Subject: Standing and stepping trainer for children

Hello,

We supply children's rehabilitation clinics, therapy rooms and special schools from our catalogue. Our customers ask for a wheeled frame that holds a child upright while two powered leg orthoses move the legs in a slow step. Today two therapists kneel on the floor and do this by hand. We expect to sell 300 a year.

The children weigh up to 60 kg. They measure 280 to 355 mm from hip to knee and 280 to 340 mm from knee to ankle, and wear shoes up to 245 mm long. They can't stand up unaided, so the machine must bring them from sitting to standing. One helper works with the child and must be able to reach its trunk. The child may stand with its whole weight on one leg, or lean it on the arms. We want up to 16 steps a minute.

It is used indoors and pushed by hand from room to room, through doors with 850 mm clear width. It should be no longer than 1,100 mm and weigh no more than 85 kg. Nothing on it may stand higher than 1,100 mm, because therapists work face to face with the child.

It runs on its own 24 V battery for 3 hours of stepping, and draws 475 W at most. If power fails, the child must not sink, and the helper must be able to free the child without power. A stop must be within the child's reach. The machine will be assessed to IEC 60601-1, so no single electrical fault may drive a joint beyond its range.

We need to buy it for 5,500 euros or less. Schools reset it for a different child several times a day, and they have no workshop, so adjustments should need only simple hand tools.

Kind regards,
Purchasing, therapy equipment

---

Sizes are in millimetres; x runs forward from the front of the columns, z up from the floor.

**1. What one leg has to carry**

A 60 kg child is 600 N, and all of it may stand on one foot. The longest leg measures 355 + 340 = 695 to the ankle. Swung 22° forward, it loads the hip with 600 N × 695 × sin 22° = 156 N m. With the leg's own weight I estimate up to 185 N m at the hip and 105 N m at the knee. The hip moves from 11° back to 22° forward, and the knee bends to 65°.

**2. Feet on plates, clear of the floor**

A treadmill would let the feet touch the ground. But a step of about 390 plus a 245 shoe needs a belt some 635 long, with a drive of its own. I carry each foot on a footplate instead, so neither belt nor wheels need a drive. The price is that the standing leg's drives hold the whole child.

**3. A seat that swings up with the thighs**

An overhead hoist must reach above a standing child's head, far over the 1,100 limit. A vertical slide would raise the child but leave its hips some 330 behind the hip drives. So a saddle swings through 80° about a pivot near the knees, rising 317.5 × sin 80° = 313.

At the longest setting the lowered seat needs 600 N × 347.5 = 209 N m. The worm actuator gives 3,500 N on a lever of at least 99, about 335 N m after friction.

The guard that carries the lift bolts on at three heights, 30 apart, and the seat takes three places on its arm. Two 6 mm ball lock pins hold it there, pushed in by hand; cap nuts would need a spanner and fresh thread locker at every reset. With the arm raised, one pin alone would press 600 / 2 = 300 N on each 2 mm wall, or 25 MPa. Between these steps the seat slides a little under the child.

**4. A base open at the back**

The child comes in from behind, where the helper stays, so the base closes only in front. The rear legs leave 545 between them. They reach back so that the lowered seat's middle, at x −497.5 at worst, stays ahead of the caster pivots at −517. With the wheels turned forward they stand at −488, and the frame's own weight must keep it from tipping. A tip test with 60 kg leaning back on that seat has to prove this; if it fails, the rear legs must be longer.

Allowing 450 N on a rear caster, 296 behind the rail's mouth, a leg takes 133 N m. At its bolt hole, 17 further in, that leaves about 130 MPa, so 35 × 20 × 2 tube in S235 is enough.

The uprights are flat arches of 40 × 25 tube. The battery, 36 thick, fits inside the right one and adds no width.

**5. Hip torque from a modest gearmotor**

A linear actuator like the knee's is 185 long when closed, and the bay between the posts is 165. A precision reducer would fit, but strains the price. I use a bought worm gearmotor of 50 N m and add an 18-tooth pinion and a sector of a 72-tooth gear: 50 × 4 × 0.95 = 190 N m at 20°/s. The worm holds the leg without power.

The sector is screwed and dowelled to the hip crank, so the torque bypasses the shaft. The shaft runs in two 6203 bearings, 52 between centres. Foot load and tooth force together put about 4.2 kN on the inner one at the rated torque, and 4.7 kN at the 225 N m peak, against a static rating of 4.75 kN. That is too close for an estimate: the load has to be worked out fully, or a bearing of higher rating fitted.

**6. Knee and leg bars**

A ball screw actuator of 2,200 N works on a lever of at least 58, giving 127 N m. Its brake holds 4,000 N, or 232 N m; a whole child on a knee bent to 65° asks 198 N m with the thigh swung 11° back, or about 210 with the weight of shank and foot.

Crank, thigh, shank and slider are 12 mm S355, because the foot lies inboard and bends them the flat way. The crank reaches about 110 MPa at its upper screw hole. Holes every 15 give six thigh and five shank lengths. Two M8 screws clamp each lap at 25 N m. Wedge-lock washers secure them without thread locker, and a key preset to 25 N m comes with each trainer.

**7. Limits that don't rely on software**

Each motor has its own fuse and current limit. Comparators block a direction at the end of a joint's range, on a broken sensor lead, or at 150 N on the shin cuff. A safety edge on each side guard stops the seat from rising. Each of four stop buttons, two on the console and one below each loop handle, drops both supply relays and the knee brakes.

**8. Cables that follow the legs**

Every connector on the console has its own key angle, so plugs can't be swapped. The knee cable crosses the hip in a 220 loop between clips that move about 120 apart at most. The lift's leads run under the lower guard hoop, then near the centre plane, away from the legs. The lower stop buttons' leads pass through the rear posts and join the hip cables. Air hoses link two hand bulbs to the side pads.

**Making 300 a year**

The price rules out a tool for every piece, so most of the work is bending, sawing and laser cutting.

- Frame: bent or sawn box tube, welded in jigs and powder coated. Inner tubes get sleeves where bolts would crush them.
- Brackets and leg bars: laser-cut plate, folded or jig-drilled. The hip bracket's two bores are made in one set-up, because they fix the gear centres.
- Hip covers and gear guards: folded aluminium sheet, to save mass.
- Bearing housings, shafts and bearing spacers: turned from bar.
- Gears: C45, hobbed, with hardened teeth.
- Dedicated tools: a press die for the front fork and moulds for the pad foam.
- Bought: drives, battery, braked rear casters, sensors, bearings, lock pins, switches and connectors.

**Putting it together and looking after it**

1. Plug the side frames into the front bow; add casters, rear legs and guard.
2. Fit the battery. Build each hip drive on the bench, slide it between the posts, and fill its 2 mm play with a shim.
3. Add arm rests, lower stop buttons and console.
4. Build each leg and screw it to its crank.
5. Screw on the seat lift, lay cables and hoses, test, and close the columns.

Once the arm shelf is off, the hip cover comes off with the cables in place. Hexagon keys change the guard height and leg lengths; the seat's pins need no tool.

**Check against the brief**

- 60 kg on the seat: to be load tested. The beam, in S355, works at about 150 MPa behind its socket at the longest setting; the guard hoops are tested with it.
- 60 kg on one leg: to be tested. The hip has only 190 N m for an estimated 185; if it stalls, it needs a stronger gearmotor.
- Weight on the arms: to be tested. The shelves rest on the hip brackets, but the pads overhang them at the rear; shelves that bend there must get a rib.
- Leg lengths: met, 280 to 355 and 280 to 340. A 245 shoe should clear the floor by 13 at the longest setting; to be tested.
- 16 steps a minute: to be tested under load. A step lasts 3.75 s; bending and straightening the knee by 58° takes 116 / 36 = 3.2 s.
- 24 V: met. 475 W: not secured. A step's peak, still to be tested, is 19.8 A × 24 V, but the leg motors' own limits add up to 2 × (11 + 6.7) = 35.4 A, or 850 W. The board must also limit the total current.
- 3 hours: to be tested. 480 Wh at an estimated mean of 140 W gives 3.4 hours.
- Width: met, 682, or 756 with both rear casters turned outward, for 850 doors. Length: met, 887, or 947 with their pedals to the rear, of 1,100. Height: met, 958 of 1,100.
- Mass: to be weighed. The budget is 66 kg; adding up the pieces gives nearer 75 kg, of 85 allowed.
- Pushing by hand: to be tested over door sills; all four casters swivel.
- Power failure: to be tested. Worms and knee brakes hold the child. A key, a lever and a knob release hips, knees and seat; the effort is to be tested.
- Stop within reach: met standing and on the lowered seat, missed midway through the lift. A standing child has one at each end of the console, by my estimate √(240² + 90² + 275²) = 376 from the smallest one's shoulder. The lowered seat lies up to 600 behind them, so one more stands below each loop handle, at most 230 ahead of the seat's middle. For the smallest child I estimate it 170 ahead of the shoulder, 160 outward and 300 below: √(170² + 160² + 300²) = 380, and the arm reaches some 430. Halfway up, its shoulder has risen some 170 and come some 90 forward. The lower button is then √(80² + 160² + 470²) = 503 away, and the console's √(430² + 90² + 200²) = 483. One more stop button must ride on the seat, by the child's hip; its place, and how its lead follows the seat's swing, have to be worked out.
- Helper's reach to the trunk: met, the rear is open and has no backrest.
- Single faults and IEC 60601-1: to be tested.
- Simple hand tools: met. A hexagon key moves the guard, the preset key sets the leg screws, which would otherwise need a torque wrench, and the seat's pins go in by hand. None of the three needs thread locker. Tests must show the pins' play under load, and how many resets the leg screws' threads and washers last.
- Price: not costed; quotes for 300 a year must show whether it keeps to 5,500 euros. Tube and plate work, the stock gearmotor and the few dedicated tools serve it.

Four weak spots stay open. There is no backrest or chest harness, so the helper must hold the trunk on the lowered seat and throughout the lift. A chest harness must take this over. The eyes in the loop handles lie some 240 ahead of the seated trunk and can't stop it from falling forward, so where the straps hold and how they follow the seat's swing has to be worked out and tested. The model that follows has neither this harness, nor the seat's stop button named above, nor the footplates' safety edges named below, and each of them holds up its release. The knee motor can't raise a whole child on a bent knee; its brake only holds. Raising it takes 210 / 0.058 = 3,600 N, so a stronger actuator, unless the buyer, still to be asked, lets the seat take the weight first. A foot caught from outside doesn't load the cuff sensor, so only the current limit and stop buttons act. Each footplate needs a safety edge that stops both legs and reaches round the shoe's toe, which stands up to 70 ahead of the plate; how it fits into the 13 above the floor has to be worked out. Under full load the sole may move some 7 mm outward, which is still to be tested; if it disturbs the step, the leg bars must be thicker.

design.py (build123d, millimetres) builds the pieces and their assembly, and ends with product, the parts list, where each made piece names the folder of its shop programs. Part 1 of 5:

FILE: design.py
"""Child-size standing and stepping trainer: a wheeled frame, two powered leg orthoses and a lifting seat.
x points forward from the front of the columns, y to the child's left. Side -1 is the right, side 1 the left."""
import functools
import math
from collections import namedtuple

from build123d import *


SIDES = (-1, 1)
X, Y, Z = Vector(1, 0, 0), Vector(0, 1, 0), Vector(0, 0, 1)
PITCH = {3: 0.5, 4: 0.7, 5: 0.8, 6: 1.0, 8: 1.25, 10: 1.5, 12: 1.75}
RELIEF = 2.5  # the groove that a thread runs out into
CLEAR = {3: 3.4, 4: 4.5, 5: 5.5, 6: 6.6, 8: 9, 10: 11}
Section = namedtuple("Section", "w h wall r")
Drilled = namedtuple("Drilled", "at along d depth kind", defaults=["drill"])  # kind: drill, ream, tap or blind tap


def polar(r, angle):
    return r * math.cos(math.radians(angle)), r * math.sin(math.radians(angle))


def circle_of(diameter, count, first=0):
    return [polar(diameter / 2, first + 360 * k / count) for k in range(count)]


def turned_by(points, angle):
    return [tuple(Vector(p).rotate(Axis.Z, angle))[:2] for p in points]


# Base
FRAME_TUBE = Section(40, 25, 2, 3)
SLEEVE_TUBE = Section(45, 30, 2, 3)
LEG_TUBE = Section(35, 20, 2, 3)
SIDE_Y, BASE_TOP = 290, 135
BASE_Z = BASE_TOP - FRAME_TUBE.h / 2
SLEEVE_UP = (SLEEVE_TUBE.h - FRAME_TUBE.h) / 2 - SLEEVE_TUBE.wall  # a sleeve bears on the underside of its tube
SLEEVE_Z = BASE_Z + SLEEVE_UP
INNER_Y, OUTER_Y = SIDE_Y - FRAME_TUBE.w / 2, SIDE_Y + FRAME_TUBE.w / 2
RAIL_REAR, RAIL_FRONT = -250, 246
BOW_X, BOW_R = 322, 60
SLEEVE_X, SLEEVE_L, SLEEVE_BOLTS = 209, 48, (219, 236)
COLLAR_L, LEG_BOLT_X = 34, -233
LEG_REAR, LEG_L = -542, 410  # 118 of it lies in the rail

# Casters
FRONT_X, FRONT_TRAIL, FRONT_WHEEL, FRONT_TYRE = 237, 18, 70, 26
FORK_T, FORK_W, FORK_L, FORK_TOP, FORK_BOTTOM = 3, 44, 58, 106, 17
SWIVEL_BEARING, SWIVEL_SEAL = (10, 26, 12), 20  # double-row ball bearing 3000-2RS
KINGPIN_D, KINGPIN_L, SWIVEL_CUP_D, SWIVEL_LIP, FORK_NOSE = 24, 14, 31, 2, 18
REAR_X, REAR_TRAIL, REAR_WHEEL, REAR_TYRE = -517, 29, 75, 24
CASTER_TOP, CASTER_NUT_D, CASTER_NUT_L = 109.5, 16, 16
PEDAL_AT, PEDAL_DROP, PEDAL_SWING = (16, 88), 5, 21
CASTER_W, CASTER_RIVET = 40, (19, 70)

# Columns
COLUMN_L, COLUMN_TOP, COLUMN_R = 215, 870, 50
CROWN_R = COLUMN_R + FRAME_TUBE.h / 2
CROWN_Z = COLUMN_TOP - CROWN_R
POSTS = (-FRAME_TUBE.h / 2, FRAME_TUBE.h / 2 - COLUMN_L)
COVER_T, COVER_ROWS, COVER_CORNER = 1.5, (151, 256, 399, 547), 48
COVER_SCREWS = [(x, z) for z in COVER_ROWS for x in POSTS] + [
    (x + way * polar(COLUMN_R, COVER_CORNER)[0], CROWN_Z + polar(COLUMN_R, COVER_CORNER)[1])
    for x, way in ((-CROWN_R, 1), (CROWN_R - COLUMN_L, -1))]
POST_HOLE_D, POST_HOLES = 3.3, [(x, z) for x in POSTS for z in COVER_ROWS[1::2]] + [(POSTS[0], z) for z in (636, 652)] + [(-37, 850)]
BRACE_X, BRACE_KNEE, BRACE_SLOPE, BRACE_R = 103, 262, 31, 50
BRACE_MEETS = BRACE_KNEE + BRACE_X * math.tan(math.radians(BRACE_SLOPE))
LOOP_D, LOOP_WALL, LOOP_R, LOOP_REACH, LOOP_SPAN, LOOP_Y, LOOP_Z = 19, 1.5, 38, 61, 140, 299, 727
EYE_STRIP_W, EYE_STRIP_T, EYE_HOLES = LOOP_REACH - LOOP_R, 4, (-12, 52)
CRUSH_TUBE = {6: (10, 1.5), 8: (12, 1.5)}  # diameter and wall of the sleeve round a bolt that goes through a tube
RIVET_NUT, RIVET_NUT_SUNK = {4: (6, 9), 5: (7, 10)}, 0.2  # diameter and length as set, by thread

# Guard
HOOP_TUBE = Section(20, 40, 2, 3)
HOOP_Y, HOOP_X, HOOP_R, HOOP_Z = 281, 133, 45, (411, 522)
STRIP_T, STRIP_L, STRIP_BOLTS = 6, 193, (380, 555)
GUARD_Z = sum(STRIP_BOLTS) / 2
# The guard carries the whole lift. It is bolted a step higher for thighs of 280 and 295, and a step lower for 340 and 355
GUARD_STEP, GUARD_SLEEVE_D = 30, 12
GUARD_ROW = [z + k * GUARD_STEP for z in STRIP_BOLTS for k in (-1, 0, 1)]
BRACKET_SCREWS = [(s * 31, z + dz) for z in HOOP_Z for dz in (-9.5, 9.5) for s in SIDES]

# Console
CONSOLE_AT, CONSOLE_SLOPE = (32.6, 784), 27
CONSOLE_Y, CONSOLE_L, CONSOLE_R, CONSOLE_BACK = 293, 132, 40, -21
CONSOLE_LEG_W, CONSOLE_LEG_Z, CONSOLE_BOLTS = 42, 632, (684, 740)
TRAY_T, PANEL_T = 3, 2
CONSOLE_SCREWS = [(30, s * CONSOLE_Y) for s in SIDES] + [(CONSOLE_L, y) for y in (-195, -65, 65, 195)]
SOCKETS = {"right hip": (50, -246), "right knee": (94, -242), "battery": (62, -204),
           "left hip": (50, 234), "left knee": (94, 234), "lift": (96, 265), "lift feedback": (68, 208)}
SOCKET_D, POWER_SOCKET_D, STOP_D = 16, 20, 22  # 16 and 20 mm circular connectors; 22 mm push buttons to IEC 60947-5-1
AXIS_SOCKETS = {name: at for name, at in SOCKETS.items() if name != "battery"}
# Each connector has a wide key and, at an angle of its own, a narrow one, so that no plug enters another's socket
KEY_CODES = {"right hip": 50, "right knee": 100, "left hip": 150, "left knee": 210, "lift": 260, "lift feedback": 310, "battery": 180}
CONNECTOR_KEYS, PLUG_L, POWER_PLUG_L = (2.4, 1.2), 38, 56
STOP_AT = [(96, s * 218) for s in SIDES]
# The seated child's stop buttons stand on the rear posts, below the loop handles; a nylon sleeve takes each one's lead through the post
REAR_STOP_Z, REAR_STOP_W, REAR_STOP_L, REAR_STOP_H, REAR_STOP_EAR, REAR_STOP_SCREWS, LEAD_SLEEVE = 600, 38, 60, 32, 2, (-24, 24), (6, 4, 28)
SCREEN_AT, SCREEN_CUT = (55, 0), (72, 116)
SWITCH_AT, SWITCH_CUT = (55, -150), (19.2, 12.9)
SELECTOR_AT, SELECTOR_D, SELECTOR_FLATS = (55, 150), 16, 14
BOARD_AT, BOARD_L, BOARD_W, BOARD_T, BOARD_LIFT = (47, 0), 280, 100, 1.6, 5
BOARD_HOLES = [(x, y) for x in (-135, 0, 135) for y in (-45, 45)]
TERMINALS = {"right hip": (-1, 27), "battery": (-1, 0), "right knee": (-1, -27), "left hip": (1, 27), "left knee": (1, 0), "lift": (1, -27)}  # board end and place
HEADERS = {"right stop": (-120, -45), "left stop": (120, -45), "switch": (-108, -45), "selector": (56, -45), "right knee": (-72, -45), "left knee": (72, -45),
           "right hip": (-60, 45), "left hip": (60, 45), "screen": (30, 45)}

# Handlebars, arm shelves and pads
BAR_D, BAR_WALL, GRIP_D = 22, 1.5, 30
BAR_SLOPE, BAR_REACH, BAR_R, BAR_END, BAR_BARE = 28, 198, 44, 122, 146
FLANGE_D, FLANGE_T, FLANGE_ANGLE, FLANGE_SCREW_Y, FLANGE_SCREW_ANGLE, BAR_SUNK = 50, 3, 22, 12.5, 12, 1.7
SHELF_T, SHELF_TOP, SHELF_X, SHELF_Y, SHELF_SKIRT = 3, 846, (-250, 8), 146, 25
SHELF_TAB_X, SHELF_TAB_TOP, SHELF_SCREWS = (-160, -55), 868, [(x, 859) for x in (-145, -107.5, -70)]
SIDE_GUARD_X, SIDE_GUARD_LAP, SIDE_GUARD_ANGLE = -232, 10, 118  # the rear edge's lower end, the lap on the hip cover, and the edge's slant
SAFETY_EDGE_L, SAFETY_EDGE_W, SAFETY_EDGE_H, SAFETY_EDGE_CLIP = 220, 10, 18, 8
GRIP_AT, GRIP_L, GRIP_FOOT, GRIP_BORE = (-15, 178), 109, 3, 21.2
PAD_AT, PAD_L, PAD_W, PAD_H, PAD_CORNER = (-174, 193), 264, 100, 44, 16
PAD_CROWN_R, PAD_CROWN_X, PAD_SEAM_Y, PIPING_D = 1200, 50, 45, 2
PAD_SCREWS = [(-55, -24), (-55, 24), (110, -28)]  # a driver reaches them from below, behind the hip box and through the crank's way
PLY_T, VINYL_T, PAD_EDGE, PAD_DRAFT, PILOT_D = 12, 1, 12, 3, 3  # board and foam

# Hip drive
HIP_X, HIP_Z, HIP_POSE, HIP_RANGE = -139, 805, -2, (-11, 22)
MODULE, PINION_TEETH, GEAR_TEETH, SECTOR_TEETH, GEAR_W, BACKLASH = 2, 18, 72, 11, 20, 0.08
GEAR_CENTRES, PINION_ANGLE = MODULE * (PINION_TEETH + GEAR_TEETH) / 2, -77.5
SECTOR_ANGLE = PINION_ANGLE - sum(HIP_RANGE) / 2  # in the middle of the hip's range, the sector faces the pinion
PINION_AT = polar(GEAR_CENTRES, PINION_ANGLE)
PINION_X, PINION_Z = HIP_X + PINION_AT[0], HIP_Z + PINION_AT[1]
BRACKET_T, BRACKET_Y, BRACKET_END, BRACKET_Z = 5, 209, 306, (667, SHELF_TOP - SHELF_T)
BAY_X, REAR_BOLT_Y, BOLT_EDGE = (FRAME_TUBE.h - COLUMN_L, -FRAME_TUBE.h), 281, 16
SHIM_T = 2  # the bracket goes in with this much play; a shim of 1 to 3 is picked to fill it
BRACKET_X = (BAY_X[0] + SHIM_T, BAY_X[1])
HIP_BEARING, HIP_SHOULDER = (17, 40, 12), 24  # 6203
HIP_HOUSING_L, HIP_BARREL, HIP_FLANGE, HIP_FLANGE_T, PILOT_PLAY = 64, 52, 72, 7, 0.03
HIP_FLANGE_SCREWS = circle_of(63, 4, 45)
GEAR_HUB, GEAR_SPACER_T, HUB_CIRCLE, HUB_SCREWS, HUB_DOWELS, GEAR_DOWEL = 64, 6, 48, (30, 150, 210, 330), (90, 270), (8, 30)
OUTPUT_D, OUTPUT_SLEEVE, OUTPUT_PROUD, PINION_L, PINION_FILLET, PINION_PLAY = 18, 30, 1, 23, 1, 0.02  # the gearmotor's hollow shaft, 18 H8
OUTPUT_KEY, KEY_L, KEY_Z, KEYSEAT, KEYWAY = 6, 50, 58, 3.5, 2.8  # DIN 6885 A 6 x 6 x 50: 60 MPa at the gearmotor's peak
GEARBOX_PILOT, GEARBOX_HOLES = (44, 3), (12, 32)  # the holes lie along and across the line of centres, outside the sector's sweep
GEARBOX_SCREWS = turned_by([(a * GEARBOX_HOLES[0], b * GEARBOX_HOLES[1]) for a in SIDES for b in SIDES], PINION_ANGLE)
SENSOR_SCREWS, SENSOR_H = circle_of(46, 2), 28
SHAFT_HEAD, SHAFT_THREAD, SHAFT_STUD, SHAFT_COLLAR, SHAFT_PIN, SHAFT_PIN_X = (34, 4), 12, 21, 4, (4, 12), 12.5
MAGNET, MAGNET_SEAT = (4, 3), 0.5  # it stands out of the steel, which would short its field
HIP_STOP_R, HIP_STOP_ANGLE, HIP_STOP_D, HIP_STOP_HEAD, STOP_PLAY = 62, -22, 16, (28, 5), 0.3
HIP_STOP_AT = polar(HIP_STOP_R, HIP_STOP_ANGLE)
HORN_R, HORN_ANGLE, GEAR_WINDOW_AT, GEAR_WINDOW_D = 66, 90, 47, 22
GEAR_GUARD_T, GEAR_GUARD_GAP, GUARD_STANDOFFS = 1.5, 1, [(-27, -123), (93, -115), (93, 20)]
STANDOFF_L, STANDOFF_D = 25, 7.2
CLIP_T, CLIP_W, CLIP_REACH = 1, 10, 9.5  # a P-clip's band, and how far its cable lies from its screw
WELD_NUT, WELD_NUT_HOLE = (14, 6.5), 10.5  # DIN 929 M8
BEARING_GRIP, BUSH_GRIP = 0.016, 0.06  # interference on the diameter

# Hip boxes
GEARBOX_D, GEARBOX_W, WORM_OFFSET, WORM_D, WORM_L = 84, 80, 40, 44, 80
MOTOR_D, MOTOR_FROM, MOTOR_TO, WINDING_KEY = 78, 46, 146, 6
BRUSH_CAP_D, BRUSH_CAP_Z, BRUSH_CAP_SUNK, BRUSH_ANGLE = 13, 20, 3, 8
HIP_COVER_T, HIP_COVER_Y, HIP_COVER_END, HIP_COVER_R, COAT_PLAY = 2.5, 150, 269, 2.5, 0.3
HIP_COVER_X = (BRACKET_X[0] - STANDOFF_L - COAT_PLAY, BRACKET_X[1])  # the crank stays over 25 from both flanges
HIP_COVER_SCREWS = [(231, 780), (231, 805)]
GROMMET_AT, GROMMET_D, GROMMET_BORE, GROMMET_LIP = (254, 702), 20, 16, 2
CABLE_SLOT = 9  # leads are laid in from below with their plugs on, and the split grommet follows
POWER_CABLE_D, AXIS_CABLE_D, CABLE_D, LEAD_D, WIRE_D, HOSE_D, HOSE_BORE = 7, 6, 5, 3, 1.6, 4.5, 2.5
NIPPLE_D, NIPPLE_BORE, NIPPLE_L, NIPPLE_Z = 3.3, 2, 8, 9
BULBS = {-1: (Vector(28, -296, 569), Vector(0, -0.37, -0.93)), 1: (Vector(10, 274, 575), Vector(0.4, 0.76, -0.5))}  # the inlet, and the way the bulb lies
HOSE_CORNERS = {-1: [(-35, -146, 648), (10, -205, 690), (20, -240, 678)], 1: [(-30, 146, 598), (-19, 205, 590)]}
AIR_PAD_AT, AIR_PAD = (-112, 733), (126, 130, 28)
WEBBING_T, STRAP_W = 2, 50

# Legs
BAR_T, LINK_W, HOLE_STEP, THIGH_STEPS, SHANK_STEPS = 12, 30, 15, 10, 9  # at the longest, heel and toe of a 245 shoe clear the floor by 13
CRANK_W, CRANK_HUB, THIGH_W, SHANK_W = 44, 70, 40, 40  # the foot lies inboard of the bars and bends them the flat way
THIGH, SHANK, SHORTEST, KNEE_POSE, KNEE_RANGE = 325, 325, 280, 2, (0, 65)
SHANK_Y, KNEE_GAP = 143, 2
SLIDER_Y = SHANK_Y + BAR_T
THIGH_Y = SLIDER_Y + KNEE_GAP
CRANK_Y = THIGH_Y + BAR_T
GEAR_Y, WEB_Y = CRANK_Y + BAR_T + GEAR_SPACER_T, BRACKET_Y + BRACKET_T
CRANK_SCREWS, SLIDER_SCREWS, WEDGE_WASHER = (165, 225), (60, 120), (13.5, 8.7, 2.5)  # each lap has two M8 screws on wedge-lock washers, at 25 N m
SLIDER_KNOB, CRANK_CLIP, SHANK_TIE = sum(SLIDER_SCREWS) / 2, (-4, -sum(CRANK_SCREWS) / 2), 62
KNEE_BEARING, KNEE_SHOULDER = (15, 35, 11), 21  # 6202
KNEE_HOUSING_L, KNEE_SPIGOT, KNEE_RING, KNEE_SCREWS = 51, 40, 58, circle_of(49, 4, 45)
KNEE_LEVER, KNEE_LUG, KNEE_LUG_R, KNEE_DRIVE_Y, KNEE_EYE_D, KNEE_EYE_W = polar(70, 155), (-36, -229), 15, CRANK_Y + 13, 12, 16
KNEE_ROD_D, KNEE_GEARS_X, KNEE_MOTOR_D, KNEE_MOTOR_Z = 20, (17, 45), 48, 38
KNEE_CLOSED, KNEE_STROKE = 185, 75  # the actuator's own switches and hard stops end the knee's range, so it can't overextend
SHIN_Z, SHIN_H, SHIN_X, SHIN_T, SHIN_END, SHIN_SCREWS = -118, 56, 52, 4, 58, (-14, 14)
SHIN_PAD_W, SHIN_PAD_T, SHIN_SLOT, CALF = 70, 10, 30, (96, 84)  # pad and strap
CUFF_SENSOR_D, CUFF_SENSOR_T, CUFF_SENSOR_STUD, CUFF_SENSOR_TAP = 32, 10, 6, 7.5
ANKLE_RANGE, TOE_UP = (-3, 10), KNEE_POSE - HIP_POSE  # from where the foot rests, which is toe-up on the shank
ANKLE_D, ANKLE_Y, ANKLE_T, ANKLE_W, ANKLE_HUB_D, ANKLE_HUB_L, BUSH_D, BUSH_L = 16, SLIDER_Y + BAR_T + 4, 8, 106, 28, 38.1, 18, 12
ANKLE_FOOT_W, ANKLE_TIP_W, ANKLE_BEND = 64, 40, 10
ANKLE_SLEEVE_L, ANKLE_FLANGE, STOP_SLEEVE_L = 43.5, (26, 3), 13.5  # both screws end just short of the shank bar
STOP_ARM, STOP_ANGLE, STOP_PIN_D = 40, sum(ANKLE_RANGE) / 2 - 90, CRUSH_TUBE[8][0]  # the pin stands off the slot's middle, so one bracket suits both feet
SPRING_TOP, SPRING_FOOT, SPRING_Y, SPRING_EYE = (8, 36), (42, -18), ANKLE_Y + ANKLE_T + 10, (12, 8, 3)  # the anchors' eyes, from the ankle
SPRING_WIRE, SPRING_D, SPRING_COILS, SPRING_FREE = 2.5, 16, 10, 52  # 110 N at rest and 180 N at the stop
SPRING_HOOK = (SPRING_EYE[1] - SPRING_WIRE) / 2 - 0.25  # from an eye's middle to the middle of the wire that is hooked through it
SPRING_L = math.dist(SPRING_TOP, SPRING_FOOT) - 2 * SPRING_HOOK
FOOT_Y, FOOT_W, FOOT_T, FOOT_X, SOLE = 89, 106, 3, (-92, 85), 70
FOOT_WALL = [(FOOT_X[1], 38), (15, 38), (-40, 82), (FOOT_X[0], 82)]
STRAP_X, STRAP_SLOT_Z, STRAP_SLOT_H, STRAP_TOP = 50, 27, 6, 106
HEEL_T, HEEL_R, HEEL_FRONT, HEEL_Z, HEEL_HOLE_X, HEEL_SCREWS = 2, 4, -42, (48, 153), -62, (58, 73)
CLINCH_HOLE = 6.4  # for an M5 self-clinching nut

# Seat lift
SEAT_BRACKET_T, SEAT_BRACKET_Z, SEAT_BRACKET_NECK, BEAM_Z = 12, (334, 545), 46, 410
SEAT_BRACKET_X = HOOP_X - HOOP_TUBE.w / 2 - SEAT_BRACKET_T
BEAM_TUBE, SOCKET_TUBE, SOCKET_L = Section(30, 25, 3, 4), Section(35, 30, 2, 3), 32
LIFT_EYE, LIFT_PIN_D, LIFT_EYE_W, LUG_T, LUG_R = (95, 358), 10, 39, 5, 17
LIFT_HOUSING_X, LIFT_TUBE_W, LIFT_SCREW_AT, LIFT_SCREW_D = (21, 128), 36, (214, -9), 6
LIFT_CLOSED, LIFT_STROKE, LIFT_OFFSET, LIFT_TAIL = 180, 190, 40, 400  # a slider runs along the tube, with its eye above it
SEAT_THIGH = THIGH - HOLE_STEP / 2  # each step of guard and seat lies midway between the two thigh lengths that it serves
SEAT_PIVOT = (-150, HIP_Z - SEAT_THIGH)  # by the knees' axis, so that the seat rises with the thighs and doesn't slide under them
BEAM_TAIL, PIVOT_LUG_T, BOSS_D, BOSS_BORE, FINGER_GAP = -85, 4, 22, 12, 25
SEAT_SWING, SEAT_LEVER, SEAT_ELBOW, ARM_X, ARM_Z, SEAT_PLATE_T = 80, polar(149, -66), (-42, -55), (-395, -50), -64, 4
SEAT_X, SEAT_L, SEAT_W, SEAT_NOSE, SEAT_H, SEAT_CORNER = -SEAT_THIGH, 200, 230, 76, 45, 35
SEAT_SCREWS = [(x, s * y) for x, y in ((-66, 45), (34, 33)) for s in SIDES]
SEAT_SLIDER_X, SEAT_SLIDER_L = SEAT_X - 16, 120  # the seat is pinned a step nearer the pivot when the guard goes up, and a step further when it goes down
SEAT_PINS = [SEAT_SLIDER_X + k * GUARD_STEP / 2 for k in SIDES]
SEAT_PIN_D, SEAT_PIN_DROP = 6, 5  # below the arm's middle, so that the pins' heads pass under the belt's screws
BELT_W, BELT_X, BELT_Y, BELT_TOP, BELT_TAIL, BELT_CLAMP_W, BELT_CLAMP_T = 50, -20, 42, 195, 45, 20, 3
BELT_SCREWS = (-BELT_W / 4, BELT_W / 4)
BUCKLE_L, BUCKLE_BAR, BUCKLE_SLOT = 80, 7, 6

# Battery
BATTERY, BATTERY_Z, BATTERY_BOX_T = (150, 340, 36), 312, 2  # a flat pack, wholly inside the column and out of the leg's way
BATTERY_BOX_SCREWS = (-140, -20)  # below the knee actuator at the longest thigh
BATTERY_SCREWS = [(x, y) for x in (-50, 50) for y in BATTERY_BOX_SCREWS]
PACK_OUTLET, PACK_INLET = ((x, BATTERY[1] / 2, -BATTERY[2] / 2) for x in (-58, 30))  # on its top, which a hand reaches from inside the frame
PACK_SOCKETS = ((PACK_OUTLET, POWER_SOCKET_D), (PACK_INLET, SOCKET_D))


# ---------------------------------------------------------------- shared features
def path_edges(corners, radius, shift=0.0):
    """Lines and arcs through corners in the XY plane, moved to their left by shift."""
    points = [Vector(*c) for c in corners]
    radii = radius if isinstance(radius, list) else [radius] * (len(points) - 2)
    aside = lambda way: Vector(-way.Y, way.X) * shift
    edges, way = [], (points[1] - points[0]).normalized()
    last = points[0] + aside(way)
    for corner, after, r in zip(points[1:], points[2:], radii):
        onward = (after - corner).normalized()
        reach = r * math.tan(math.radians(way.get_angle(onward)) / 2)
        start, end = corner - way * reach + aside(way), corner + onward * reach + aside(onward)
        if (start - last).length > 1e-4:
            edges.append(Edge.make_line(last, start))
        edges.append(Edge.make_tangent_arc(start, way, end))
        last, way = end, onward
    return edges + [Edge.make_line(last, points[-1] + aside(way))]


def folded(corners, radius, t):
    """The section of a sheet folded about the inside radius; the corners lie on its middle line."""
    radii = [r + t / 2 for r in radius] if isinstance(radius, list) else radius + t / 2
    left, right = path_edges(corners, radii, t / 2), path_edges(corners, radii, -t / 2)
    ends = [Edge.make_line(left[0] @ 0, right[0] @ 0), Edge.make_line(left[-1] @ 1, right[-1] @ 1)]
    return Face(Wire(left + right + ends))


def outline(corners):
    """A flat outline through corners (x, y) or (x, y, radius)."""
    with BuildSketch() as shape:
        Polygon(*[c[:2] for c in corners], align=None)
        for x, y, r in (c for c in corners if len(c) == 3):
            fillet(shape.vertices().sort_by_distance((x, y, 0))[0], r)
    face = shape.sketch.face()
    return face if face.normal_at().Z > 0 else -face


def lobes(*circles):
    """The outline drawn tight round circles (x, y, radius), listed anticlockwise."""
    touches = []
    for (x0, y0, r0), (x1, y1, r1) in zip(circles, circles[1:] + circles[:1]):
        out = math.atan2(y1 - y0, x1 - x0) - math.acos((r0 - r1) / math.hypot(x1 - x0, y1 - y0))
        normal = Vector(math.cos(out), math.sin(out))
        touches.append((Vector(x0, y0) + normal * r0, Vector(x1, y1) + normal * r1))
    edges = []
    for (start, end), (onward, _) in zip(touches, touches[1:] + touches[:1]):
        edges += [Edge.make_line(start, end), Edge.make_tangent_arc(end, end - start, onward)]
    return Face(Wire(edges))


def link(*shapes, radius=8):
    """Joins outlines, and rounds the inside corners where they meet."""
    with BuildSketch() as sketch:
        for shape in shapes:
            add(shape)
        known = [Vector(v) for shape in shapes for v in shape.vertices()]
        fillet([v for v in sketch.vertices() if all((Vector(v) - k).length > 1e-3 for k in known)], radius)
    return sketch.sketch.face()


def stop_slot(arm, d, start, end):
    """A curved slot about the origin, whose ends stop a pin of diameter d at two angles."""
    play = math.degrees(STOP_PLAY / arm)
    with BuildSketch() as slot:
        with BuildLine(mode=Mode.PRIVATE) as travel:
            CenterArc((0, 0), arm, start + play, end - start - 2 * play)
        SlotArc(travel.edge(), d + 2 * STOP_PLAY)
    return slot.sketch.face()


def box_section(tube):
    with BuildSketch() as section:
        RectangleRounded(tube.w, tube.h, tube.r)
        RectangleRounded(tube.w - 2 * tube.wall, tube.h - 2 * tube.wall, tube.r - tube.wall, mode=Mode.SUBTRACT)
    return section.sketch.face()


def ring_section(d, bore):
    with BuildSketch() as section:
        Circle(d / 2)
        Circle(bore / 2, mode=Mode.SUBTRACT)
    return section.sketch.face()


def bend_tube(section, corners, radius):
    """Sweeps a section along corners in the XY plane; the section's width lies in that plane."""
    edges = path_edges(corners, radius)
    heading = edges[0] % 0
    sweep(Plane(origin=edges[0] @ 0, x_dir=Z.cross(heading), z_dir=heading) * section, Wire(edges))


def turn(profile):
    """Revolves a profile of (radius, z) about z."""
    revolve(Plane.XZ * outline(profile), Axis.Z)


def rod(d, start, way, length, mode=Mode.ADD):
    with Locations(Plane(origin=start, z_dir=way)):
        Cylinder(d / 2, length, align=(Align.CENTER, Align.CENTER, Align.MIN), mode=mode)


def block(xs, ys, zs, mode=Mode.ADD):
    with Locations((min(xs), min(ys), min(zs))):
        Box(*(max(v) - min(v) for v in (xs, ys, zs)), align=Align.MIN, mode=mode)


def drill(holes):
    """Cuts a list of holes. Threads are drawn at their major diameter; a blind one has its pilot and drill point below it."""
    for hole in holes:
        at, along = Vector(hole.at), Vector(hole.along).normalized()
        rod(hole.d, at - along * 2, along, hole.depth + 2 + (hole.kind != "blind tap"), Mode.SUBTRACT)
        if hole.kind == "blind tap":
            core, deep = hole.d - PITCH[hole.d], hole.depth + 3 * PITCH[hole.d]
            rod(core, at, along, deep, Mode.SUBTRACT)
            with Locations(Plane(origin=at + along * deep, z_dir=along)):
                Cone(core / 2, 0, 0.15 * 2 * core, align=(Align.CENTER, Align.CENTER, Align.MIN), mode=Mode.SUBTRACT)


def sleeved(at, along, bolt, depth, wall):
    """A bolt's hole through a tube; the near wall is opened for the sleeve that stands on the far one."""
    return [Drilled(at, along, CLEAR[bolt], depth), Drilled(at, along, CRUSH_TUBE[bolt][0] + 0.1, wall)]


def through(points, d, t, kind="drill"):
    """Holes through a flat piece of thickness t that lies on z = 0."""
    return [Drilled((x, y, t), -Z, d, t, kind) for x, y in points]


def handed(holes, side):
    """The holes of a left piece, or their mirror image for the right one."""
    flip = lambda v: Vector(Vector(v).X, side * Vector(v).Y, Vector(v).Z)
    return [h._replace(at=flip(h.at), along=flip(h.along)) for h in holes]


def gear_outline(teeth):
    """Involute teeth of 20 degrees, one of them on +x."""
    pitch = MODULE * teeth / 2
    base, tip, root = pitch * math.cos(math.radians(20)), pitch + MODULE, pitch - 1.25 * MODULE
    involute = lambda r: math.degrees(math.tan(a := math.acos(min(base / r, 1))) - a)
    half = lambda r: 90 / teeth - math.degrees(BACKLASH / 2 / pitch) + involute(pitch) - involute(r)
    start, edges = max(base, root), []
    for k in range(teeth):
        mid, step = 360 * k / teeth, 360 / teeth
        for way in SIDES:
            edges.append(Edge.make_three_point_arc(*(polar(r, mid + way * half(r)) for r in (start, pitch, tip))))
            if root < start:
                edges.append(Edge.make_line(*(polar(r, mid + way * half(start)) for r in (root, start))))
        edges.append(Edge.make_three_point_arc(*(polar(tip, mid + way * half(tip)) for way in (-1, 0, 1))))
        edges.append(Edge.make_three_point_arc(*(polar(root, mid + a) for a in (half(start), step / 2, step - half(start)))))
    return Face(Wire(edges))


def sawn(tube, length, holes=()):
    """A straight box tube along x from 0, lying flat."""
    with BuildPart() as part:
        extrude(Plane.YZ * box_section(tube), length)
        drill(holes)
    return part.part


def turned(profile, holes=()):
    with BuildPart() as part:
        turn(profile)
        drill(holes)
    return part.part


def flat(face, t, holes=()):
    with BuildPart() as part:
        extrude(face, t, dir=Z)
        drill(holes)
    return part.part


# ---------------------------------------------------------------- base and casters
def cross_bolts(tube, xs, z=0, d=CLEAR[6]):
    return [Drilled((x, -tube.w / 2, z), Y, d, tube.w) for x in xs]


def upright_bolt(tube, x, d=CLEAR[6]):
    return [Drilled((x, 0, tube.h / 2), -Z, d, tube.h)]


# At each plugged joint, a crush sleeve runs through the inner tube
BASE_SLEEVE_HOLE = CRUSH_TUBE[6][0] + 0.1
RAIL_HOLES = cross_bolts(FRAME_TUBE, [x - RAIL_REAR for x in SLEEVE_BOLTS], d=BASE_SLEEVE_HOLE) + upright_bolt(FRAME_TUBE, LEG_BOLT_X - RAIL_REAR)
SLEEVE_HOLES = cross_bolts(SLEEVE_TUBE, [x - SLEEVE_X for x in SLEEVE_BOLTS], -SLEEVE_UP)
COLLAR_HOLES = upright_bolt(SLEEVE_TUBE, LEG_BOLT_X - RAIL_REAR)
LEG_HOLES = upright_bolt(LEG_TUBE, LEG_BOLT_X - LEG_REAR, BASE_SLEEVE_HOLE) + [Drilled((REAR_X - LEG_REAR, 0, -LEG_TUBE.h / 2), Z, CASTER_NUT_D + 0.2, LEG_TUBE.wall)]
BOW_PATH = [(RAIL_FRONT - BOW_X, -SIDE_Y), (0, -SIDE_Y), (0, SIDE_Y), (RAIL_FRONT - BOW_X, SIDE_Y)]


def make_side_rail():
    return sawn(FRAME_TUBE, RAIL_FRONT - RAIL_REAR, RAIL_HOLES)


def make_front_sleeve():
    return sawn(SLEEVE_TUBE, SLEEVE_L, SLEEVE_HOLES)


def make_rear_collar():
    return sawn(SLEEVE_TUBE, COLLAR_L, COLLAR_HOLES)


def make_rear_leg():
    return sawn(LEG_TUBE, LEG_L, LEG_HOLES)


def make_front_bow():
    with BuildPart() as bow:
        bend_tube(box_section(FRAME_TUBE), BOW_PATH, BOW_R)
    return bow.part


# The kingpin is welded under the sleeve, and an M10 screw clamps the swivel's inner ring to it. The outer ring stands on the lip of a cup in the fork
SLEEVE_UNDER = SLEEVE_Z - SLEEVE_TUBE.h / 2
SWIVEL_Z, SWIVEL_SEAT = SLEEVE_UNDER - KINGPIN_L - SWIVEL_BEARING[2], (SWIVEL_BEARING[1] - BEARING_GRIP) / 2
SWIVEL_CUP_L, FORK_EYE = FORK_TOP - FORK_T - SWIVEL_Z, SWIVEL_BEARING[1] + 0.5
KINGPIN = [(5, 0), (KINGPIN_D / 2 - 2, 0), (KINGPIN_D / 2, 2), (KINGPIN_D / 2, KINGPIN_L - 1), (8, KINGPIN_L - 1), (8, KINGPIN_L), (5, KINGPIN_L)]
SWIVEL_CUP = [(SWIVEL_SEAT - 1.5, -SWIVEL_LIP), (SWIVEL_CUP_D / 2 - 0.5, -SWIVEL_LIP), (SWIVEL_CUP_D / 2, 0.5 - SWIVEL_LIP), (SWIVEL_CUP_D / 2, SWIVEL_CUP_L),
              (FORK_EYE / 2, SWIVEL_CUP_L), (FORK_EYE / 2, SWIVEL_BEARING[2] + 1), (SWIVEL_SEAT, SWIVEL_BEARING[2]), (SWIVEL_SEAT, 0), (SWIVEL_SEAT - 1.5, 0)]
# Takes the rear caster's M10 stem
CASTER_NUT_FLANGE = BASE_Z - LEG_TUBE.h / 2 - CASTER_TOP
CASTER_NUT = [(5, 0), (13, 0), (13, CASTER_NUT_FLANGE), (CASTER_NUT_D / 2, CASTER_NUT_FLANGE), (CASTER_NUT_D / 2, CASTER_NUT_L - 0.5),
              (CASTER_NUT_D / 2 - 0.5, CASTER_NUT_L), (5, CASTER_NUT_L)]
FORK_HOLES = [Drilled((0, 0, 0), -Z, FORK_EYE, FORK_T),
              Drilled((-FRONT_TRAIL, -FORK_W / 2, FRONT_WHEEL / 2 - FORK_TOP), Y, 8.2, FORK_W)]


def make_kingpin():
    return turned(KINGPIN)


def make_swivel_cup():
    return turned(SWIVEL_CUP)


def make_caster_nut():
    return turned(CASTER_NUT)


def make_front_fork():
    half, low, (x0, x1) = (FORK_W - FORK_T) / 2, FORK_BOTTOM - FORK_TOP, (-FRONT_TRAIL + s * FORK_L / 2 for s in SIDES)
    with BuildPart() as fork:
        extrude(Plane.YZ * folded([(-half, low), (-half, -FORK_T / 2), (half, -FORK_T / 2), (half, low)], FORK_T, FORK_T), FORK_L, both=True)
        extrude(Plane.XZ * outline([(x0, 1), (x0, low, 22), (x1, low, 22), (x1, 1)]), FORK_W, both=True, mode=Mode.INTERSECT)
        extrude(outline([(x1, -14), (FORK_NOSE, -9, 6), (FORK_NOSE, 9, 6), (x1, 14)]), -FORK_T)
        drill(FORK_HOLES)
    return fork.part


def make_front_wheel():
    """Bought: a twin-ribbed rubber tyre on its hub, about z."""
    r, w, hub = FRONT_WHEEL / 2, FRONT_TYRE / 2, FORK_W / 2 - FORK_T - 0.3
    half = [(6.05, hub), (10, hub), (11, w - 3), (r - 11, w - 3), (r - 10, w), (r, w, 4), (r, 1.5, 1), (r - 2, 1)]
    return turned(half + [(p[0], -p[1], *p[2:]) for p in reversed(half)])


def make_ring(d, bore, h):
    with BuildPart() as ring:
        extrude(ring_section(d, bore), h)
    return ring.part


def make_caster_stem():
    """Bought: the rear caster's swivel head and M10 stem; the caster's origin is on the floor."""
    return turned([(0, 90), (6, 90), (6, 98), (16, 98), (16, CASTER_TOP, 2), (5, CASTER_TOP), (5, CASTER_TOP + 14), (0, CASTER_TOP + 14)])


def make_caster_body():
    axle = (REAR_TRAIL, REAR_WHEEL / 2)
    with BuildPart() as body:
        extrude(Plane.XZ * lobes((*axle, 30), (17, 91, 7), (-10, 91, 7), (-4, 66, 10)), CASTER_W / 2, both=True)
        fillet(body.faces().filter_by(Axis.Y).edges(), 4)
        rod(REAR_WHEEL + 5, (axle[0], -REAR_TYRE / 2 - 1, axle[1]), Y, REAR_TYRE + 2, Mode.SUBTRACT)
        block((9, 60), (-13, 13), (60, 94.5), Mode.SUBTRACT)
        rod(12.1, (0, 0, 89.9), Z, 10, Mode.SUBTRACT)
        rod(8, (axle[0], -25, axle[1]), Y, 50, Mode.SUBTRACT)
        rod(5, (PEDAL_AT[0], -14, PEDAL_AT[1]), Y, 28)
        for s in SIDES:
            rod(4, (CASTER_RIVET[0], s * CASTER_W / 2, CASTER_RIVET[1]), Y * -s, 4, Mode.SUBTRACT)
    return body.part


def make_caster_rivet():
    return turned([(0, -4), (2, -4), (2, 0), (4, 0), (3.5, 1), (0, 1.5)])


def make_caster_axle():
    """Bought: the axle with its two black hub caps, about z."""
    half = [(0, 22.5), (8, 22), (12, 21), (12, 20), (4, 20)]
    return turned(half + [(r, -z) for r, z in reversed(half)])


def make_caster_wheel():
    """Bought: its tread has a groove round the middle."""
    r, w = REAR_WHEEL / 2, REAR_TYRE / 2
    half = [(4.05, w + 0.7), (9, w + 0.7), (10, w), (r, w, 8), (r, 1.5), (r - 1, 0.8)]
    return turned(half + [(p[0], -p[1], *p[2:]) for p in reversed(half)])


def make_brake_pedal():
    """Bought: the rear caster's pedal, about its pivot; pressed down, its underside bears on the tyre."""
    with BuildPart() as pedal:
        extrude(Plane.XZ * outline([(-5, -PEDAL_DROP, 4.5), (72, -PEDAL_DROP, 2), (72, 1, 2), (40, 8, 20), (16, 6.5), (-5, 5, 4.5)]), 20, both=True)
        extrude(outline([(-6, -12.5), (14, -12.5), (24, -19), (73, -19, 12), (73, 19, 12), (24, 19), (14, 12.5), (-6, 12.5)]), 12, both=True, mode=Mode.INTERSECT)
        rod(5.1, (0, -15, 0), Y, 30, Mode.SUBTRACT)
    return pedal.part


def make_tube_plug(tube, depth):
    """Bought: a ribbed plug for box tube; its cap lies on z = 0."""
    with BuildPart() as plug:
        with BuildSketch():
            RectangleRounded(tube.w, tube.h, tube.r)
        extrude(amount=3)
        fillet(plug.faces().sort_by(Axis.Z)[-1].edges(), 1.5)
        with BuildSketch():
            RectangleRounded(tube.w - 2 * tube.wall, tube.h - 2 * tube.wall, tube.r - tube.wall)
        extrude(amount=-depth)
    return plug.part


# ---------------------------------------------------------------- columns
# Column, brace and cover are built lying down: x as in the product, y up from the base's top, z across.
COLUMN_TUBE = FRAME_TUBE._replace(w=FRAME_TUBE.h, h=FRAME_TUBE.w)
COLUMN_PATH = [(POSTS[0], 0), (POSTS[0], COLUMN_TOP - BASE_TOP - FRAME_TUBE.h / 2), (POSTS[1], COLUMN_TOP - BASE_TOP - FRAME_TUBE.h / 2), (POSTS[1], 0)]
BRACE_PATH = [(BRACE_X, 0), (BRACE_X, BRACE_KNEE - BASE_TOP), (-9, BRACE_MEETS - BASE_TOP + 9 * math.tan(math.radians(BRACE_SLOPE)))]
FLANGE_SCREWS = [(FLANGE_ANGLE + way * FLANGE_SCREW_ANGLE, s * FLANGE_SCREW_Y) for way in SIDES for s in SIDES]
LOOP_PATH = [(0, -LOOP_SPAN / 2), (-LOOP_REACH, -LOOP_SPAN / 2), (-LOOP_REACH, LOOP_SPAN / 2), (0, LOOP_SPAN / 2)]


def column_holes(side):
    spot = lambda x, y, z: (x, z - BASE_TOP, side * (SIDE_Y - y))
    inward, wall, deep = Z * side, FRAME_TUBE.wall, FRAME_TUBE.h
    holes = [Drilled(spot(x, OUTER_Y, z), inward, RIVET_NUT[4][0], wall) for x, z in COVER_SCREWS]
    holes += [Drilled(spot(x, INNER_Y, z), -inward, RIVET_NUT[5][0], wall) for x, z in SHELF_SCREWS]
    holes += [Drilled(spot(0, HOOP_Y, z), -X, GUARD_SLEEVE_D + 0.1, deep) for z in GUARD_ROW]
    for z in CONSOLE_BOLTS:
        holes += sleeved(spot(0, CONSOLE_Y, z), -X, 8, deep, wall) + sleeved(spot(-COLUMN_L, REAR_BOLT_Y, z), X, 8, deep, wall)
    # The rear stop's lead goes through this hole, which also vents the tube while it is welded
    holes.append(Drilled(spot(BAY_X[0], SIDE_Y, REAR_STOP_Z), -X, LEAD_SLEEVE[0], deep))
    holes += [Drilled(spot(-COLUMN_L, SIDE_Y, REAR_STOP_Z + dz), X, RIVET_NUT[4][0], wall) for dz in REAR_STOP_SCREWS]
    holes += [Drilled(spot(x, INNER_Y, z), -inward, POST_HOLE_D, wall) for x, z in POST_HOLES]
    for angle, dy in FLANGE_SCREWS:
        dx, dz = polar(CROWN_R, angle)
        holes.append(Drilled(spot(dx - CROWN_R, SIDE_Y + dy, CROWN_Z + dz), Vector(-dx, -dz).normalized(), RIVET_NUT[5][0], wall))
    if side < 0:
        holes += [Drilled(spot(x, INNER_Y, BATTERY_Z + dz), -inward, RIVET_NUT[5][0], wall) for x in POSTS for dz in BATTERY_BOX_SCREWS]
    return holes


def column_frame(side):
    with BuildPart() as column:
        bend_tube(box_section(COLUMN_TUBE), COLUMN_PATH, COLUMN_R)
        drill(column_holes(side))
    return column.part


def make_right_column():
    return column_frame(-1)


def make_left_column():
    return column_frame(1)


def crush_sleeve(bolt, length):
    d, wall = CRUSH_TUBE[bolt]
    return make_ring(d, d - 2 * wall, length)


POST_SLEEVE_L, HOOP_SLEEVE_L = FRAME_TUBE.h - FRAME_TUBE.wall, HOOP_TUBE.w
GUARD_SLEEVE_HOLES = [Drilled((0, 0, 0), Z, 6, 16, "blind tap")]


def make_hip_bolt_sleeve():
    return crush_sleeve(8, POST_SLEEVE_L)


def make_guard_bolt_sleeve():
    """Welded into both walls of the post, ground flush and then tapped, so that the guard is moved with one key"""
    return flat(Face(Wire.make_circle(GUARD_SLEEVE_D / 2)), FRAME_TUBE.h, GUARD_SLEEVE_HOLES)


def make_hoop_sleeve():
    """Welded into both walls of the hoop and ground flush, so that both carry the seat"""
    return crush_sleeve(6, HOOP_SLEEVE_L)


def make_rail_sleeve():
    return crush_sleeve(6, FRAME_TUBE.w)


def make_leg_sleeve():
    return crush_sleeve(6, LEG_TUBE.h)


@functools.cache
def rivet_nut(thread):
    """Bought: as set, with its bulge behind the wall of the tube, whose face lies on z = 0."""
    (d, length), m, behind = RIVET_NUT[thread], thread / 2, -FRAME_TUBE.wall - RIVET_NUT_SUNK
    return turned([(m, -length), (d / 2, -length), (d / 2, behind - 1.2), (d / 2 + 0.7, behind - 1.2), (d / 2 + 0.7, behind), (d / 2, behind),
                   (d / 2, -RIVET_NUT_SUNK), (m + 0.2, -RIVET_NUT_SUNK), (m + 0.2, -4), (m, -4)])


def make_brace():
    with BuildPart() as brace:
        bend_tube(box_section(COLUMN_TUBE), BRACE_PATH, BRACE_R)
        split(bisect_by=Plane.YZ, keep=Keep.TOP)
    return brace.part


def make_column_cover():
    top, r = COLUMN_TOP - BASE_TOP - 0.5, CROWN_R - 0.5
    with BuildPart() as cover:
        extrude(outline([(-0.5, 1, 2), (-0.5, top, r), (0.5 - COLUMN_L, top, r), (0.5 - COLUMN_L, 1, 2)]), COVER_T)
        with Locations(*[(x, z - BASE_TOP) for x, z in COVER_SCREWS]):
            Hole(CLEAR[4] / 2)
    return cover.part


def make_loop_handle():
    with BuildPart() as handle:
        bend_tube(ring_section(LOOP_D, LOOP_D - 2 * LOOP_WALL), LOOP_PATH, LOOP_R)
    return handle.part


def make_harness_strip():
    """Stands inside the loop handle, with two eyes."""
    half = (LOOP_SPAN - LOOP_D) / 2
    with BuildPart() as strip:
        block((-EYE_STRIP_W, 0), (-half, half), (0, EYE_STRIP_T))
        with Locations(*[(9 - EYE_STRIP_W, y) for y in EYE_HOLES]):
            Hole(CLEAR[5] / 2)
    return strip.part


# ---------------------------------------------------------------- guard
HOOP_PATH = [(STRIP_T - HOOP_X, -HOOP_Y), (0, -HOOP_Y), (0, HOOP_Y), (STRIP_T - HOOP_X, HOOP_Y)]
HOOP_HOLES = [Drilled((HOOP_TUBE.w / 2, y, z - HOOP_Z[0]), -X, CRUSH_TUBE[6][0] + 0.1, HOOP_TUBE.w) for y, z in BRACKET_SCREWS[:4]]
GUARD_POST_L = HOOP_Z[1] - HOOP_Z[0] - HOOP_TUBE.h


def make_guard_hoop():
    with BuildPart() as hoop:
        bend_tube(box_section(HOOP_TUBE), HOOP_PATH, HOOP_R)
        drill(HOOP_HOLES)
    return hoop.part


def make_guard_post():
    return sawn(HOOP_TUBE, GUARD_POST_L)


def make_guard_strip():
    with BuildPart() as strip:
        with BuildSketch():
            RectangleRounded(HOOP_TUBE.w, STRIP_L, 3)
        extrude(amount=STRIP_T)
        with Locations(*[(0, z - GUARD_Z) for z in STRIP_BOLTS]):
            Hole(CLEAR[6] / 2)
    return strip.part


def make_cable_tie(wide, high, r, cable):
    """Bought: drawn round a bar and the cables under it, about the bar's middle."""
    w, h, under = wide / 2, high / 2, high / 2 + cable + 0.4
    inside = [(w, h, r), (-w, h, r), (-w, -under, 3), (w, -under, 3)]
    with BuildPart() as tie:
        extrude(outline([(x + math.copysign(1, x), y + math.copysign(1, y), r + 1) for x, y, r in inside]), 1.5, both=True)
        block((-w - 5, -w - 0.5), (-h - 1, -h + 4), (-2.5, 2.5))
        extrude(outline(inside), 3, both=True, mode=Mode.SUBTRACT)
    return tie.part


# ---------------------------------------------------------------- console
# Its pieces are built along the slope: x up the slope, y across, z square to the panel.
CONSOLE_PATH = [(0, -CONSOLE_Y), (CONSOLE_L, -CONSOLE_Y), (CONSOLE_L, CONSOLE_Y), (0, CONSOLE_Y)]
CONSOLE_HOLES = [Drilled((x, y, s * HOOP_TUBE.h / 2), Z * -s, RIVET_NUT[4][0], HOOP_TUBE.wall) for x, y in CONSOLE_SCREWS for s in SIDES]
CONSOLE_LEG_HOLES = [Drilled((CONSOLE_LEG_W, z - CONSOLE_LEG_Z, HOOP_TUBE.w / 2), -X, CLEAR[8], CONSOLE_LEG_W) for z in CONSOLE_BOLTS]
BOARD_SCREWS = [(BOARD_AT[0] - y, BOARD_AT[1] + x) for x, y in BOARD_HOLES]


def make_console_hoop():
    with BuildPart() as hoop:
        bend_tube(box_section(HOOP_TUBE), CONSOLE_PATH, CONSOLE_R)
        drill(CONSOLE_HOLES)
    return hoop.part


def make_console_leg():
    """Built lying down, from its lower rear corner; the hoop's end is welded to its slanted face."""
    middle, up = Vector(CONSOLE_AT[0], CONSOLE_AT[1] - CONSOLE_LEG_Z), Vector(*polar(1, CONSOLE_SLOPE + 90))
    top = middle + up * HOOP_TUBE.h / 2
    low = middle + up * ((CONSOLE_LEG_W - middle.X) / up.X)
    back = top.Y - top.X * math.tan(math.radians(CONSOLE_SLOPE))
    return flat(outline([(0, 0, 3), (CONSOLE_LEG_W, 0, 32), (low.X, low.Y), (top.X, top.Y), (0, back, 25)]), HOOP_TUBE.w, CONSOLE_LEG_HOLES)


def console_outline(rear):
    """Lies on the hoop, and reaches back between the legs."""
    side, neck, front, r = CONSOLE_Y + 7, CONSOLE_Y - HOOP_TUBE.w / 2 - 1, CONSOLE_L + 7, CONSOLE_R + 7
    half = [(front, side, r), (12, side, 4), (12, neck, 2), (rear, neck)]
    return outline(half + [(p[0], -p[1], *p[2:]) for p in reversed(half)])

def make_tray():
    with BuildPart() as tray:
        extrude(console_outline(CONSOLE_BACK), TRAY_T)
        for places, d in ((CONSOLE_SCREWS, CLEAR[4] + 0.5), (BOARD_SCREWS, CLEAR[3]), (AXIS_SOCKETS.values(), SOCKET_D + 0.2), ([SOCKETS["battery"]], POWER_SOCKET_D + 0.2)):
            with Locations(*places):
                Hole(d / 2)
    return tray.part


def selector_section(play=0.0):
    with BuildSketch() as section:
        Circle(SELECTOR_D / 2 + play)
        Rectangle(SELECTOR_FLATS + 2 * play, 2 * SELECTOR_D, mode=Mode.INTERSECT)
    return section.sketch.face()


def make_console_panel():
    """Its rear flange closes the console down to the tray"""
    back, low = CONSOLE_BACK + PANEL_T / 2, 0.5 - HOOP_TUBE.h
    with BuildPart() as panel:
        extrude(Plane.XZ * folded([(back, low), (back, PANEL_T / 2), (CONSOLE_L + 10, PANEL_T / 2)], PANEL_T, PANEL_T), OUTER_Y, both=True)
        extrude(console_outline(CONSOLE_BACK - 1), HOOP_TUBE.h, both=True, mode=Mode.INTERSECT)
        with BuildSketch():
            with Locations(*CONSOLE_SCREWS):
                Circle(CLEAR[4] / 2)
            with Locations(*STOP_AT):
                Circle(STOP_D / 2 + 0.15)
            with Locations(SCREEN_AT):
                RectangleRounded(*SCREEN_CUT, 1)
            with Locations(SWITCH_AT):
                Rectangle(*SWITCH_CUT)
            with Locations(SELECTOR_AT):
                add(selector_section(0.1))
        extrude(amount=PANEL_T, mode=Mode.SUBTRACT)
    return panel.part


def make_controller():
    with BuildPart() as board:
        with BuildSketch():
            Rectangle(BOARD_L, BOARD_W)
            with Locations(*BOARD_HOLES):
                Circle(1.6, mode=Mode.SUBTRACT)
        extrude(amount=BOARD_T)
    return board.part


def make_screen():
    """Bought: the bezel lies on z = 0, and two clips catch under the panel."""
    w, l = (v - 0.4 for v in SCREEN_CUT)
    with BuildPart() as screen:
        with BuildSketch():
            RectangleRounded(w + 10, l + 10, 4)
        extrude(amount=3)
        block((-27, 27), (-47.5, 47.5), (2.5, 3), Mode.SUBTRACT)
        with BuildSketch():
            RectangleRounded(w, l, 1)
        extrude(amount=-11)
        for s in SIDES:
            extrude(Plane.YZ * outline([(s * l / 2, -PANEL_T), (s * (l / 2 + 0.8), -PANEL_T), (s * l / 2, -8)]), 8, both=True)
    return screen.part


def make_rocker_switch():
    with BuildPart() as switch:
        block((-10.5, 10.5), (-7.5, 7.5), (0, 2))
        block((-9.5, 9.5), (-6.35, 6.35), (-11, 0))
        block((-3.9, 3.9), (-2.4, 2.4), (-17.1, -11))
        extrude(Plane.XZ * outline([(-8.3, 2), (8.3, 2), (8.3, 5.1), (0, 3.1), (-8.3, 3.1)]), 5, both=True)
    return switch.part


def make_weight_selector():
    """Bought: a key switch that sets the leg drives' current limits for a user of up to 30, 45 or 60 kg; two flats keep it from turning"""
    with BuildPart() as switch:
        extrude(selector_section(), 22, dir=-Z)
        turn([(0, 0), (9.5, 0), (9.5, 1.5), (8, 3), (0, 3)])
        block((-3.5, 3.5), (-0.8, 0.8), (-6, 3), Mode.SUBTRACT)
    return switch.part


def make_stop_button():
    """Bought: mushroom head, collar, threaded neck and contact block."""
    return turned([(0, -28), (9.5, -28), (9.5, -12), (STOP_D / 2, -12), (STOP_D / 2, 0), (14, 0), (14, 5), (8, 6), (8, 12), (15, 12), (15, 19, 5), (0, 21)])


def make_rear_stop_housing():
    """Bought: its open back lies on z = 0, where the post closes it, with an ear above and below."""
    with BuildPart() as housing:
        with BuildSketch():
            RectangleRounded(REAR_STOP_W, REAR_STOP_L, 6)
        extrude(amount=REAR_STOP_EAR)
        block((-REAR_STOP_W / 2, REAR_STOP_W / 2), (-18, 18), (0, REAR_STOP_H))
        rod(30, (0, 0, -1), Z, REAR_STOP_H - 1.5, Mode.SUBTRACT)
        rod(STOP_D + 0.3, (0, 0, 0), Z, REAR_STOP_H + 1, Mode.SUBTRACT)
        drill(through([(0, y) for y in REAR_STOP_SCREWS], CLEAR[4], REAR_STOP_EAR))
    return housing.part


def connector_keys(d, code, play, mode):
    """The two keys in a socket's mouth, or with play the ways for them in a plug's nose."""
    for angle, wide in zip((0, code), CONNECTOR_KEYS):
        with BuildSketch(Plane.XY.offset(2)) as key:
            with PolarLocations(d / 2 - 1.8, 1, angle):
                Rectangle(1.4 + 2 * play, wide + 2 * play)
        extrude(key.sketch, 6, mode=mode)


def make_socket(d, code):
    """Bought: a circular panel socket; its flange lies on z = 0 and its mouth faces +z."""
    r = d / 2
    with BuildPart() as socket:
        turn([(0, -10), (r - 3, -10), (r - 3, -8), (r, -8), (r, 0), (r + 1.5, 0), (r + 1.5, 2), (r, 2), (r, 8), (r - 1.5, 8), (r - 1.5, 2), (0, 2)])
        connector_keys(d, code, 0, Mode.ADD)
    return socket.part


def plug_body(d, code, tail):
    """A cable plug's keyed nose and fluted coupling ring, as it sits on the socket, with the profile of what follows them."""
    r = d / 2
    turn([(0, 2), (r - 1.6, 2), (r - 1.6, 8), (r, 8), (r, 3), (r + 1.2, 3), (r + 1.2, 13), (r - 0.5, 14), *tail])
    connector_keys(d, code, 0.1, Mode.SUBTRACT)
    with BuildSketch(Plane.XY.offset(4)) as flutes:
        with PolarLocations(r + 1.4, 16):
            Circle(0.7)
    extrude(flutes.sketch, 7, mode=Mode.SUBTRACT)


def make_plug(code):
    """Bought: it ends in a cable clamp with two screws."""
    r = SOCKET_D / 2
    with BuildPart() as plug:
        plug_body(SOCKET_D, code, [(r - 0.5, 26), (r - 2.5, 31), (r - 2.5, PLUG_L), (0, PLUG_L)])
        block((-3, 3), (-r - 1, r + 1), (32, 37))
        for s in SIDES:
            rod(3.6, (3, s * (r - 1), 34.5), X, 1.5)
    return plug.part
